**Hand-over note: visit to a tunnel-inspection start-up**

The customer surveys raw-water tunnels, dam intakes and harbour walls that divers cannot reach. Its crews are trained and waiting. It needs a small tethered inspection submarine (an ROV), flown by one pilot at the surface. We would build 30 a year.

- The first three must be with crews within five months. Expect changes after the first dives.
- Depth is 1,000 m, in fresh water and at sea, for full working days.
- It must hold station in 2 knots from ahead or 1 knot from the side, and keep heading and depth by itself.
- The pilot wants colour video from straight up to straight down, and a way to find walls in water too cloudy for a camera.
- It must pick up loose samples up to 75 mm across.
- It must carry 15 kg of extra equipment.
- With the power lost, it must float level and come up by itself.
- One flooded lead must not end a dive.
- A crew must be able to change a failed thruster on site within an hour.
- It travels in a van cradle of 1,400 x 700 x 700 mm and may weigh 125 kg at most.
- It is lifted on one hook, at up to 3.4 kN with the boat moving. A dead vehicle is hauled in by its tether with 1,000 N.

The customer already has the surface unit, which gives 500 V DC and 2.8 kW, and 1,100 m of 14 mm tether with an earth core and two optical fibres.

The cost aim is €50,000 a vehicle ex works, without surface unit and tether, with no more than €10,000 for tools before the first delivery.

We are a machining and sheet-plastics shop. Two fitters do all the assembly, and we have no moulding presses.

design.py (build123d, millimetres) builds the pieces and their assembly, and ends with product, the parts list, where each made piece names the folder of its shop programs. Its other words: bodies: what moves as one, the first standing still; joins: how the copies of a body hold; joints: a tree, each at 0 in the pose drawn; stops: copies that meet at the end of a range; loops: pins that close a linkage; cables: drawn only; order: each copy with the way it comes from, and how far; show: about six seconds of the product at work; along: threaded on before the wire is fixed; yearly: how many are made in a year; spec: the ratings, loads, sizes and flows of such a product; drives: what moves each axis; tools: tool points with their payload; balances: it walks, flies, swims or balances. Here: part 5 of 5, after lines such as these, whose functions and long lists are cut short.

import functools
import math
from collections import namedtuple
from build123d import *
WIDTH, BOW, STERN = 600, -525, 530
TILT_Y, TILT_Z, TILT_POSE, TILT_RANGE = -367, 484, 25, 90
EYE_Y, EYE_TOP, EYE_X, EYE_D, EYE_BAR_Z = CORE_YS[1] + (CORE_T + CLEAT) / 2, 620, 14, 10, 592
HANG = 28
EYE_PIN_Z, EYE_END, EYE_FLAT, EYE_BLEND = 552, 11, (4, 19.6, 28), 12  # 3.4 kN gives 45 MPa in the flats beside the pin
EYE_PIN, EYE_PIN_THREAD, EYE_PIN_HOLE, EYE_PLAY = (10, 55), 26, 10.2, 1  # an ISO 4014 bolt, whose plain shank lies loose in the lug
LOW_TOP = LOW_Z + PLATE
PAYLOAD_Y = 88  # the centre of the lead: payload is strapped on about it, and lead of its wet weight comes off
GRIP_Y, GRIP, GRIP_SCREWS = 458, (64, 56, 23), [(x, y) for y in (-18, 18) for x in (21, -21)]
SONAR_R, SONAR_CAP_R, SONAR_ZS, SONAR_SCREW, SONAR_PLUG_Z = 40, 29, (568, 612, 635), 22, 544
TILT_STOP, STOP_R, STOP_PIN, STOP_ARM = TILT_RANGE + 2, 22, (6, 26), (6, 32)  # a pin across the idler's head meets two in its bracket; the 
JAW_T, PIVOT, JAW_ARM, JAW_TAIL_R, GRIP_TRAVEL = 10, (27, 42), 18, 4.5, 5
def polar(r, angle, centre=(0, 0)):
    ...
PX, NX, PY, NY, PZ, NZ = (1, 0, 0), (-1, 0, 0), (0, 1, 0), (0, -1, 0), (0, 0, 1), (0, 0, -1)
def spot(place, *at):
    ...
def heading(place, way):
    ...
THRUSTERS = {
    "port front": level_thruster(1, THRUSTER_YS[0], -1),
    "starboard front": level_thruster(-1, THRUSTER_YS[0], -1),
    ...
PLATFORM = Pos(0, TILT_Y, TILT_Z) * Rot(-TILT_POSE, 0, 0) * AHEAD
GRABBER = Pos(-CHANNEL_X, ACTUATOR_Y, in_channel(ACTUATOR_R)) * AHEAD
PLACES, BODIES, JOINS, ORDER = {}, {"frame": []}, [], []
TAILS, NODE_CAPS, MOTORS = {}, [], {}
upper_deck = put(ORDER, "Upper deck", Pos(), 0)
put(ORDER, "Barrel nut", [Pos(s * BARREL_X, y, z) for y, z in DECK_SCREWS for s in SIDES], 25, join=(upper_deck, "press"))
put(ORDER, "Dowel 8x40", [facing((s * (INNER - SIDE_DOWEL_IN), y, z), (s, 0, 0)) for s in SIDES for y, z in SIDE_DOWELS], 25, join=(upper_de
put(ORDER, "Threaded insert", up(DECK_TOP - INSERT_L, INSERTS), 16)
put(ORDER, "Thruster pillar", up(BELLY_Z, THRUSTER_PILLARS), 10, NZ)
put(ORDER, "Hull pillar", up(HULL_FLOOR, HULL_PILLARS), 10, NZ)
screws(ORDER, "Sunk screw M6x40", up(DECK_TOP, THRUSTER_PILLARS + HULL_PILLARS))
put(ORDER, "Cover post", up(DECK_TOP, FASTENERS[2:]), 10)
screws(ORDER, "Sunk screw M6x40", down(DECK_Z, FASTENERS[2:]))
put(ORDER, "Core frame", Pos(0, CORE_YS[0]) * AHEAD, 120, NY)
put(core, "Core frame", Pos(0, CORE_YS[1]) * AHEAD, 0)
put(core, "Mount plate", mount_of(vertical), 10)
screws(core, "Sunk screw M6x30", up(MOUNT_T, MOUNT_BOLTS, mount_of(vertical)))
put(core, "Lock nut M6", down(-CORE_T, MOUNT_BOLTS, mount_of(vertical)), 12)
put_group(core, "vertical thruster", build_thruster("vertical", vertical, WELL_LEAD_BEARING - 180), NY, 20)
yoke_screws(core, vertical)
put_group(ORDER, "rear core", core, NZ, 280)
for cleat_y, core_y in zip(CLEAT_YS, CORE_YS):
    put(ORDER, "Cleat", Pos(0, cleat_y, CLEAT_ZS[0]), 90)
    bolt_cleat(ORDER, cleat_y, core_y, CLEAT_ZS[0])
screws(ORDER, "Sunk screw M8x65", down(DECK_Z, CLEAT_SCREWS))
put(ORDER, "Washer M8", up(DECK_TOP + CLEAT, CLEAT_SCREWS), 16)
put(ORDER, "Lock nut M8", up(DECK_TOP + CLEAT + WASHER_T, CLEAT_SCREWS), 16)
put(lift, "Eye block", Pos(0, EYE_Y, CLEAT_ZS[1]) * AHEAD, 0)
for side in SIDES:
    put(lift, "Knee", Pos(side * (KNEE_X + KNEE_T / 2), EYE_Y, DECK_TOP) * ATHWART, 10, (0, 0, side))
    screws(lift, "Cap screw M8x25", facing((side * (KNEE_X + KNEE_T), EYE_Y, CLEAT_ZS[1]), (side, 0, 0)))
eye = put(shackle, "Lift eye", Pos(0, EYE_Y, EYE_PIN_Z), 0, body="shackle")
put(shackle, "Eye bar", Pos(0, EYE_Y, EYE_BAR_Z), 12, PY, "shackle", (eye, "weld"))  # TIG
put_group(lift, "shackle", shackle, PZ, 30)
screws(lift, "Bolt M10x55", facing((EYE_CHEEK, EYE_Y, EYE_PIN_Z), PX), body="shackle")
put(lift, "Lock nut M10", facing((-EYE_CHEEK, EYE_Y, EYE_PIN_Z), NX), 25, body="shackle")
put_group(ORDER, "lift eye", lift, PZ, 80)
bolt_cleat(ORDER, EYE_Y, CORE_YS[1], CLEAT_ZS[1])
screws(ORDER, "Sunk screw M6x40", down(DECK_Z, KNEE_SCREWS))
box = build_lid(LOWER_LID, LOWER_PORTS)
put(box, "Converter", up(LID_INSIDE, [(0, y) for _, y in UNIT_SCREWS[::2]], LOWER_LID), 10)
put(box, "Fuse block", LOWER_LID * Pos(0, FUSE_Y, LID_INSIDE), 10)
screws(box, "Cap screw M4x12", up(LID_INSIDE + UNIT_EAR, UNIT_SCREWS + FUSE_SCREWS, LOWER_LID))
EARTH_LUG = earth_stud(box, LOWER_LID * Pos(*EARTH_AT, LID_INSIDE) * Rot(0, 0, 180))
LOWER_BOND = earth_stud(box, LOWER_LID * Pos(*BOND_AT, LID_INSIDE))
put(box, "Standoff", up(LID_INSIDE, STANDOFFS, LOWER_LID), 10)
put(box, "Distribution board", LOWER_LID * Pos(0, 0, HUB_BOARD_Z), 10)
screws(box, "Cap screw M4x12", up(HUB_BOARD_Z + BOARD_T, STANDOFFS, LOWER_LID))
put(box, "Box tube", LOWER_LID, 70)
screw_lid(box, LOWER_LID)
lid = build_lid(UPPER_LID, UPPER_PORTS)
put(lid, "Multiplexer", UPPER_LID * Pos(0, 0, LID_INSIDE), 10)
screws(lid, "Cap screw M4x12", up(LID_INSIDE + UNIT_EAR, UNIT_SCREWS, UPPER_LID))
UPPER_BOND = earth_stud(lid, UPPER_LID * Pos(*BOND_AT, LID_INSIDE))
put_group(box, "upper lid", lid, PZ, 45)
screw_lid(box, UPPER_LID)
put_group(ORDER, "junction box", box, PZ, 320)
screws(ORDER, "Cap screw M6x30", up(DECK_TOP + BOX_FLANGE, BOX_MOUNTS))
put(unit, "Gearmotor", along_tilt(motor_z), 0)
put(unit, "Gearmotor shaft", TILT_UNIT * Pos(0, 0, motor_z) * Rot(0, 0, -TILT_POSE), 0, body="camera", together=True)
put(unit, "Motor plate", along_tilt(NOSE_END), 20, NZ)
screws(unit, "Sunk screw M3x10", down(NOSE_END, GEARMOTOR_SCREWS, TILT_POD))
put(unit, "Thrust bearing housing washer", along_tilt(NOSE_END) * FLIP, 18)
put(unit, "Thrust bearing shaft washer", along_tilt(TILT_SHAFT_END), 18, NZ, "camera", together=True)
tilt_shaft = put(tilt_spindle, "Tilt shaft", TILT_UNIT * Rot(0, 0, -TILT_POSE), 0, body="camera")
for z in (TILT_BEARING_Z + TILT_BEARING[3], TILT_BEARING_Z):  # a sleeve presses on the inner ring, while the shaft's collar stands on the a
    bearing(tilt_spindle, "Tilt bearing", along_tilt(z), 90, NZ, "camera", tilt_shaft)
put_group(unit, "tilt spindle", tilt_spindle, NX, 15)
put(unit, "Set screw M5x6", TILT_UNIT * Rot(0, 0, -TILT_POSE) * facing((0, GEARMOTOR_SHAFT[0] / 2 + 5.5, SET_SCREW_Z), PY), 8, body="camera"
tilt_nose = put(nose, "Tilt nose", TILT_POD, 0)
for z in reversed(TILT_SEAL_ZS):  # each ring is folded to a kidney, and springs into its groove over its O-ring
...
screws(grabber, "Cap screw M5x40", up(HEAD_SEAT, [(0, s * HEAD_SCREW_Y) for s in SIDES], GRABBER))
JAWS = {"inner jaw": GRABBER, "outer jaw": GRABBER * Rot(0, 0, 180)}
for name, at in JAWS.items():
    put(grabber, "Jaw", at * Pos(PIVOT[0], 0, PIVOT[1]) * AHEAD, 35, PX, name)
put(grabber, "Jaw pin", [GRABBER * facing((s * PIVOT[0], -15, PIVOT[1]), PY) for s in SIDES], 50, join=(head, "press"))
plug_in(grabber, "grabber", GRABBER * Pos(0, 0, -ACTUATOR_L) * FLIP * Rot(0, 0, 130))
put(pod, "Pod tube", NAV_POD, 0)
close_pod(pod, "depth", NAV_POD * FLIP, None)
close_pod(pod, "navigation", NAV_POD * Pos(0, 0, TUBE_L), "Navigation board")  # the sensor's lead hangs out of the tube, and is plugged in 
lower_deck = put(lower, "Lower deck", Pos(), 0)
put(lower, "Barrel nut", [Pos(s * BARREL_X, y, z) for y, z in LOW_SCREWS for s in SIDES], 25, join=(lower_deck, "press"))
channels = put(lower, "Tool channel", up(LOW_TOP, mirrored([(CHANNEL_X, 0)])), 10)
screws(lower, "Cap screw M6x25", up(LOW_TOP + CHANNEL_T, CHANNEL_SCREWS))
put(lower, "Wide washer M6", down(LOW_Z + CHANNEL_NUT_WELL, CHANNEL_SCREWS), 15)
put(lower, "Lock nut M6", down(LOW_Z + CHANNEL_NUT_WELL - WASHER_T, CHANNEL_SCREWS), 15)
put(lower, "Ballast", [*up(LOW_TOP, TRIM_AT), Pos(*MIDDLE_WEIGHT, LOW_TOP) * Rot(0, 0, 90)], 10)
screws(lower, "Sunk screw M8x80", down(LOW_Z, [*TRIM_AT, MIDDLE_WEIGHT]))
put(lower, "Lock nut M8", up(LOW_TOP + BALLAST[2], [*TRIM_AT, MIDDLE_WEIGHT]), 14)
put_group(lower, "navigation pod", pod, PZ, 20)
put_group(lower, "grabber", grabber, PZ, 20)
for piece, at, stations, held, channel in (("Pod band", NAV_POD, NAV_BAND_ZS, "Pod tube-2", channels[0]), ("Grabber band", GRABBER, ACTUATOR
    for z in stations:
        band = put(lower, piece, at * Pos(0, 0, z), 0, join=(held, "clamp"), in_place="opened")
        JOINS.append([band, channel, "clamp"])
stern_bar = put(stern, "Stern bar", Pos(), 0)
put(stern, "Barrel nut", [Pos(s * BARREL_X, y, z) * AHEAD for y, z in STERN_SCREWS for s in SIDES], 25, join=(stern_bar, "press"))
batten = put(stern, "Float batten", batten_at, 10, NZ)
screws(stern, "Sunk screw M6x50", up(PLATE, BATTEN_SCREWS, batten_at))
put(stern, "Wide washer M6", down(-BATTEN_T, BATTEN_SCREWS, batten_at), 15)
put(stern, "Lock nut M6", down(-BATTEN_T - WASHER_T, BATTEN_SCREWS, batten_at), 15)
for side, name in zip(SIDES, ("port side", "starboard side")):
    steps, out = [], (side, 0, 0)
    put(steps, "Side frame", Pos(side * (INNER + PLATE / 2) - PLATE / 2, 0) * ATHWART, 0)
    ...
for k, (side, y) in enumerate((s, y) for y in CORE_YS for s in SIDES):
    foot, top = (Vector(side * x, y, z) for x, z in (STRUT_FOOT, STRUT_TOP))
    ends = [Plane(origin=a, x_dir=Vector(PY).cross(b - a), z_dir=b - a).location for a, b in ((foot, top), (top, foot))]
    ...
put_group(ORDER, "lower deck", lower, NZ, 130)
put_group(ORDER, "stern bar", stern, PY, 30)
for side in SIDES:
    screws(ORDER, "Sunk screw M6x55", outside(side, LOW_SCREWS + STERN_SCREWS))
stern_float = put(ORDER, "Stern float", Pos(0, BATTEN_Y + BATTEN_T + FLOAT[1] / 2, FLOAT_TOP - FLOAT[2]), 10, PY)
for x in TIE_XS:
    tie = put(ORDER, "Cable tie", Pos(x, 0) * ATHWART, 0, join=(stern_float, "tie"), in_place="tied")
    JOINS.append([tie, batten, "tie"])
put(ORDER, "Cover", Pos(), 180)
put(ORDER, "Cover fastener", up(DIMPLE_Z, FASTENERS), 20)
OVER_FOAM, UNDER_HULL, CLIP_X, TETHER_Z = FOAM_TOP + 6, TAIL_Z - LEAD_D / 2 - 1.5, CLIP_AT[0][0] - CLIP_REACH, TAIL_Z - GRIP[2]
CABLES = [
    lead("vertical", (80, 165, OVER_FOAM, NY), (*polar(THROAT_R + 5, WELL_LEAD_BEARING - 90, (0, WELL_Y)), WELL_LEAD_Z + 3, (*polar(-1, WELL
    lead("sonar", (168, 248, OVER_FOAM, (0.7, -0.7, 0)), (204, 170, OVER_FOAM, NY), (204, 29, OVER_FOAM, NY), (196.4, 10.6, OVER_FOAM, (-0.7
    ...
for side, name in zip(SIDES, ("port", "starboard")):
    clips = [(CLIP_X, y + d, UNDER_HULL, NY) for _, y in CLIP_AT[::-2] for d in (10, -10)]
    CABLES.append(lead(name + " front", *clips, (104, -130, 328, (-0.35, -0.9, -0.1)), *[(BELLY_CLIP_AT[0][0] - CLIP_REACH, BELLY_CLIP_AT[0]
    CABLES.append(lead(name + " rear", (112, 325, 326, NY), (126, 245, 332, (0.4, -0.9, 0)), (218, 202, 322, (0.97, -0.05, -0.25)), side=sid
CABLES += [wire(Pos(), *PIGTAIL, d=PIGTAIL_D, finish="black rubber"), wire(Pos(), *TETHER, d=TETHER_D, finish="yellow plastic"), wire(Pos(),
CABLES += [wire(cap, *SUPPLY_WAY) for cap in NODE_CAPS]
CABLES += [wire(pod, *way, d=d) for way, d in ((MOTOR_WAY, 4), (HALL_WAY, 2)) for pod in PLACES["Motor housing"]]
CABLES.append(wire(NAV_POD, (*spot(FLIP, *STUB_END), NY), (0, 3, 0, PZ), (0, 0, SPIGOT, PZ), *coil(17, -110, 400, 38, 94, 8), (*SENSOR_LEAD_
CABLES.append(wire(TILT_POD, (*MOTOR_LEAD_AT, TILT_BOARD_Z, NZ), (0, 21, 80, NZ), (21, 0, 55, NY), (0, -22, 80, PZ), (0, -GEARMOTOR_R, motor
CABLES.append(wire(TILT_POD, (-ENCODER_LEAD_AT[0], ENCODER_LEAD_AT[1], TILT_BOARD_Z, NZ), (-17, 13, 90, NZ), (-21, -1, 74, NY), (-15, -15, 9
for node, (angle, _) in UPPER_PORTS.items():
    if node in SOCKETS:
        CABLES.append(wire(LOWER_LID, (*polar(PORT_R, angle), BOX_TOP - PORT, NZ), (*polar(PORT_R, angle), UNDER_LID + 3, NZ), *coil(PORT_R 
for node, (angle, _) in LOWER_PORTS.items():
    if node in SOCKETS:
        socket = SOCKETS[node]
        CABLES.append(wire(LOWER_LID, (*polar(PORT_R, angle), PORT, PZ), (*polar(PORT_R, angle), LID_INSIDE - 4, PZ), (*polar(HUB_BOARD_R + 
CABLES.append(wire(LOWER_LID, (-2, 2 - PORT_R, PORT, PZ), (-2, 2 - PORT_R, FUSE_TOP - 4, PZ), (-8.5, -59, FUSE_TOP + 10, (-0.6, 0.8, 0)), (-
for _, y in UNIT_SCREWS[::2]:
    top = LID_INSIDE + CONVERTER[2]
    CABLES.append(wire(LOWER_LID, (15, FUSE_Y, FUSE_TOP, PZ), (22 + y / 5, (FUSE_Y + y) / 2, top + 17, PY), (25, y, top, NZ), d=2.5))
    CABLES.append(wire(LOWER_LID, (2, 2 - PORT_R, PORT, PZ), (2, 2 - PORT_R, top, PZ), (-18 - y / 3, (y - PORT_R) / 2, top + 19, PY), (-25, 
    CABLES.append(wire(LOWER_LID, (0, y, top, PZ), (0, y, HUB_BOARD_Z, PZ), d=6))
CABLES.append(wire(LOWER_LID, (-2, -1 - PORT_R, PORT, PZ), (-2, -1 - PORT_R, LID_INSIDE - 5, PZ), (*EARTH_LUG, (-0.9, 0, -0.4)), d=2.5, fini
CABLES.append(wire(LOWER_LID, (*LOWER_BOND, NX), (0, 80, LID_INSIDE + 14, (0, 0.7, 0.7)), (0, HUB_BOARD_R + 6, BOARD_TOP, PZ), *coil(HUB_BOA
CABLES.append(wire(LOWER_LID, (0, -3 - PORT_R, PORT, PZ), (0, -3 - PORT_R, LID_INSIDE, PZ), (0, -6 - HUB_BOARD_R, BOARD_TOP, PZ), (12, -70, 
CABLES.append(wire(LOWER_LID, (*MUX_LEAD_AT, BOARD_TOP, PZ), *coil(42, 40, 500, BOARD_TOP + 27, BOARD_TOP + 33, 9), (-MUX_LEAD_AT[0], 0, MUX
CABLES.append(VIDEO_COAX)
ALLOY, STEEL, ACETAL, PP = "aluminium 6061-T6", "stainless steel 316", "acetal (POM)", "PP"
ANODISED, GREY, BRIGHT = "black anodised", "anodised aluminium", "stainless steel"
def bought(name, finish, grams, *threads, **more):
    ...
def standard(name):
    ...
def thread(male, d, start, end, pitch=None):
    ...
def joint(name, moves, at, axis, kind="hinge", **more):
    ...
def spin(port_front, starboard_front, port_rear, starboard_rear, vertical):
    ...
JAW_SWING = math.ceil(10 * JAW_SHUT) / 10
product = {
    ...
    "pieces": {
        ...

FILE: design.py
        "Thin nut M10": standard("ISO4035 M10"),
        "Set screw M5x6": standard("ISO4026 M5x6"),
        "Bolt M8x45": standard("ISO4017 M8x45"),
        "Bolt M10x35": standard("ISO4017 M10x35"),
        "Bolt M10x55": bought("hexagon bolt ISO 4014 M10x55, A4-80 stainless", BRIGHT, 44, thread(True, EYE_PIN[0], (0, 0, EYE_PIN_THREAD - EYE_PIN[1]), (0, 0, -EYE_PIN[1])), material=STEEL),
        "Button screw M5x12": standard("ISO7380 M5x12"),
        "Cap screw M2.5x10": standard("ISO4762 M2.5x10"),
        "Cap screw M3x12": standard("ISO4762 M3x12"),
        "Cap screw M4x8": standard("ISO4762 M4x8"),
        "Cap screw M4x12": standard("ISO4762 M4x12"),
        "Cap screw M5x25": standard("ISO4762 M5x25"),
        "Cap screw M5x35": standard("ISO4762 M5x35"),
        "Cap screw M5x40": standard("ISO4762 M5x40"),
        "Cap screw M6x20": standard("ISO4762 M6x20"),
        "Cap screw M6x25": standard("ISO4762 M6x25"),
        "Cap screw M6x30": standard("ISO4762 M6x30"),
        "Cap screw M6x35": standard("ISO4762 M6x35"),
        "Cap screw M6x55": standard("ISO4762 M6x55"),
        "Cap screw M6x65": standard("ISO4762 M6x65"),
        "Cap screw M8x25": standard("ISO4762 M8x25"),
        "Cap screw M8x150": standard("ISO4762 M8x150"),
        "Lock nut M6": standard("ISO7040 M6"),
        "Lock nut M8": standard("ISO7040 M8"),
        "Lock nut M10": standard("ISO7040 M10"),
        "Sunk screw M3x10": standard("ISO10642 M3x10"),
        "Sunk screw M4x12": standard("ISO10642 M4x12"),
        "Sunk screw M4x16": standard("ISO10642 M4x16"),

        "Sunk screw M4x20": standard("ISO10642 M4x20"),
        "Sunk screw M5x12": standard("ISO10642 M5x12"),
        "Sunk screw M5x20": standard("ISO10642 M5x20"),
        "Sunk screw M6x25": standard("ISO10642 M6x25"),
        "Sunk screw M6x30": standard("ISO10642 M6x30"),
        "Sunk screw M6x40": standard("ISO10642 M6x40"),
        "Sunk screw M6x50": standard("ISO10642 M6x50"),
        "Sunk screw M6x55": standard("ISO10642 M6x55"),
        "Sunk screw M8x40": standard("ISO10642 M8x40"),
        "Sunk screw M8x65": standard("ISO10642 M8x65"),
        "Sunk screw M8x80": standard("ISO10642 M8x80"),
    },
    "bodies": BODIES,
    "joins": JOINS,  # threads without a lock nut take thread locker, but for the cover's fasteners and the plugs
    "joints": [
        *[joint(name + " thruster", name + " propeller", at, PZ) for name, at in THRUSTERS.items()],
        joint("tilt", "camera", PLATFORM, NX, range=[-TILT_STOP - TILT_POSE, TILT_STOP - TILT_POSE]),
        joint("grip", "push rod", GRABBER, PZ, "slide", range=[-GRIP_TRAVEL, GRIP_TRAVEL]),
        *[joint(name, name, at * Pos(PIVOT[0], 0, PIVOT[1]), PY, range=[-JAW_SWING, JAW_SWING]) for name, at in JAWS.items()],
        joint("shackle", "shackle", Pos(0, EYE_Y, EYE_PIN_Z), NX, slack=True),
    ],
    "stops": [{"joint": "tilt", "at": way * TILT_STOP - TILT_POSE, "between": [stop_arm, pin]} for way, pin in zip((-1, 1), stop_pins)],
    "loops": [{"between": ["push rod", name], "type": "slot", "at": spot(at, PIVOT[0] - JAW_ARM, 0, PIVOT[1]), "axis": heading(at, PY), "along": heading(at, PX)} for name, at in JAWS.items()],
    "drives": [
        *[{"joint": name + " thruster", "by": MOTORS[name], "rated": 2, "peak": 2.8, "speed": 7800} for name in THRUSTERS],
        {"joint": "tilt", "by": ["Gearmotor-1", "Gearmotor shaft-1"], "rated": 4, "peak": 6, "speed": 30, "brake": True},
        {"joint": "grip", "by": ["Actuator-1", "Actuator rod-1"], "rated": 600, "peak": 800, "speed": 4, "brake": True},
    ],
    "tools": [{"on": "Lower deck-1", "at": [0, PAYLOAD_Y, LOW_TOP], "payload_kg": 15}],
    "balances": True,
    # Rails. 500 V DC, 5.6 A: from the surface unit, whose stop button opens its contactor, down the tether and through an 8 A fuse
    #   to two converters. The tether's earth core has its own screw in the junction box, whose lids and tube are bonded to it.
    #   48 V, 50 A after the losses of tether and converters: to the distribution board, which gives each node a fuse and an LED.
    #   All nodes at their rating take 44 A. One thruster may peak on top of that; for more, the controller slows the others.
    #   5 V, 200 mA (3.3 V in the navigation pod) and 12 V, 30 mA for the gate drivers: regulators on each node's board. The hub has its own 5 V.
    # Nodes, each on its own lead. Five thrusters, 8 A and 11.2 A at peak (15 A fuse; two contacts a pole in every plug, 14 A or more):
    #   drive board to the stator's phases and Hall sensors. Tilt, 0.5 A: tilt board to motor, Hall sensors, encoder and brake.
    #   Grabber, 0.7 A: the actuator's own driver. Three lamps, 0.8 A each; camera and sonar, 0.1 A each; navigation board with depth sensor, 0.05 A (2 A fuses).
    # Data. The multiplexer's first RS-485 channel goes to a hub on the distribution board, where each of twelve nodes has a pair and a transceiver of its own,
    #   so a cut or flooded lead loses that node alone. All transceivers on the boards bear 70 V. The sonar has the second channel to itself, fused and clamped.
    # Video: the screened pair of the camera's lead, then VIDEO_COAX from its connector to the multiplexer, which puts it on the tether's fibre with the RS-485.
    "cables": CABLES,
    "order": ORDER,
    "show": [
        {"move": {**spin(0, 0, 0, 0, 3), "tilt": -TILT_POSE}, "seconds": 1},
        {"light": True, "seconds": 0.3},
        {"move": {**spin(4, 4, 4, 4, 4), "tilt": TILT_RANGE - TILT_POSE}, "seconds": 1.6},
        {"move": {**spin(7, 1, 7, 1, 5), "tilt": -TILT_RANGE, "grip": GRIP_TRAVEL}, "seconds": 1.8},
        {"move": {"grip": -GRIP_TRAVEL}, "seconds": 0.7},
        {"move": {**spin(5, -1, 5, -1, 1), "tilt": 0}, "seconds": 1.3},
    ],
    "spec": {
        "size": [WIDTH, None, SONAR_ZS[2]],  # the frame is 1055 long; grabber and stern float stand outside it
        "grams": 100000,
        "volts": 500,
        "watts": 2800,
        "loads": [
            {"on": "Lift eye-1", "newtons": 3400, "way": [0, 0, 1], "at": [0, EYE_Y, EYE_TOP - EYE_D]},  # the hoist, along the shackle
            {"on": "Eye block-1", "newtons": 3400, "way": [0, *polar(1, 90 - HANG)], "at": [0, EYE_Y, EYE_PIN_Z]},  # and as its pin passes it on
            {"on": "Tether anchor-1", "newtons": 1000, "way": [0, 1, 0], "at": [0, GRIP_Y, TETHER_Z]},  # hauling a dead vehicle in
        ],
    },
}
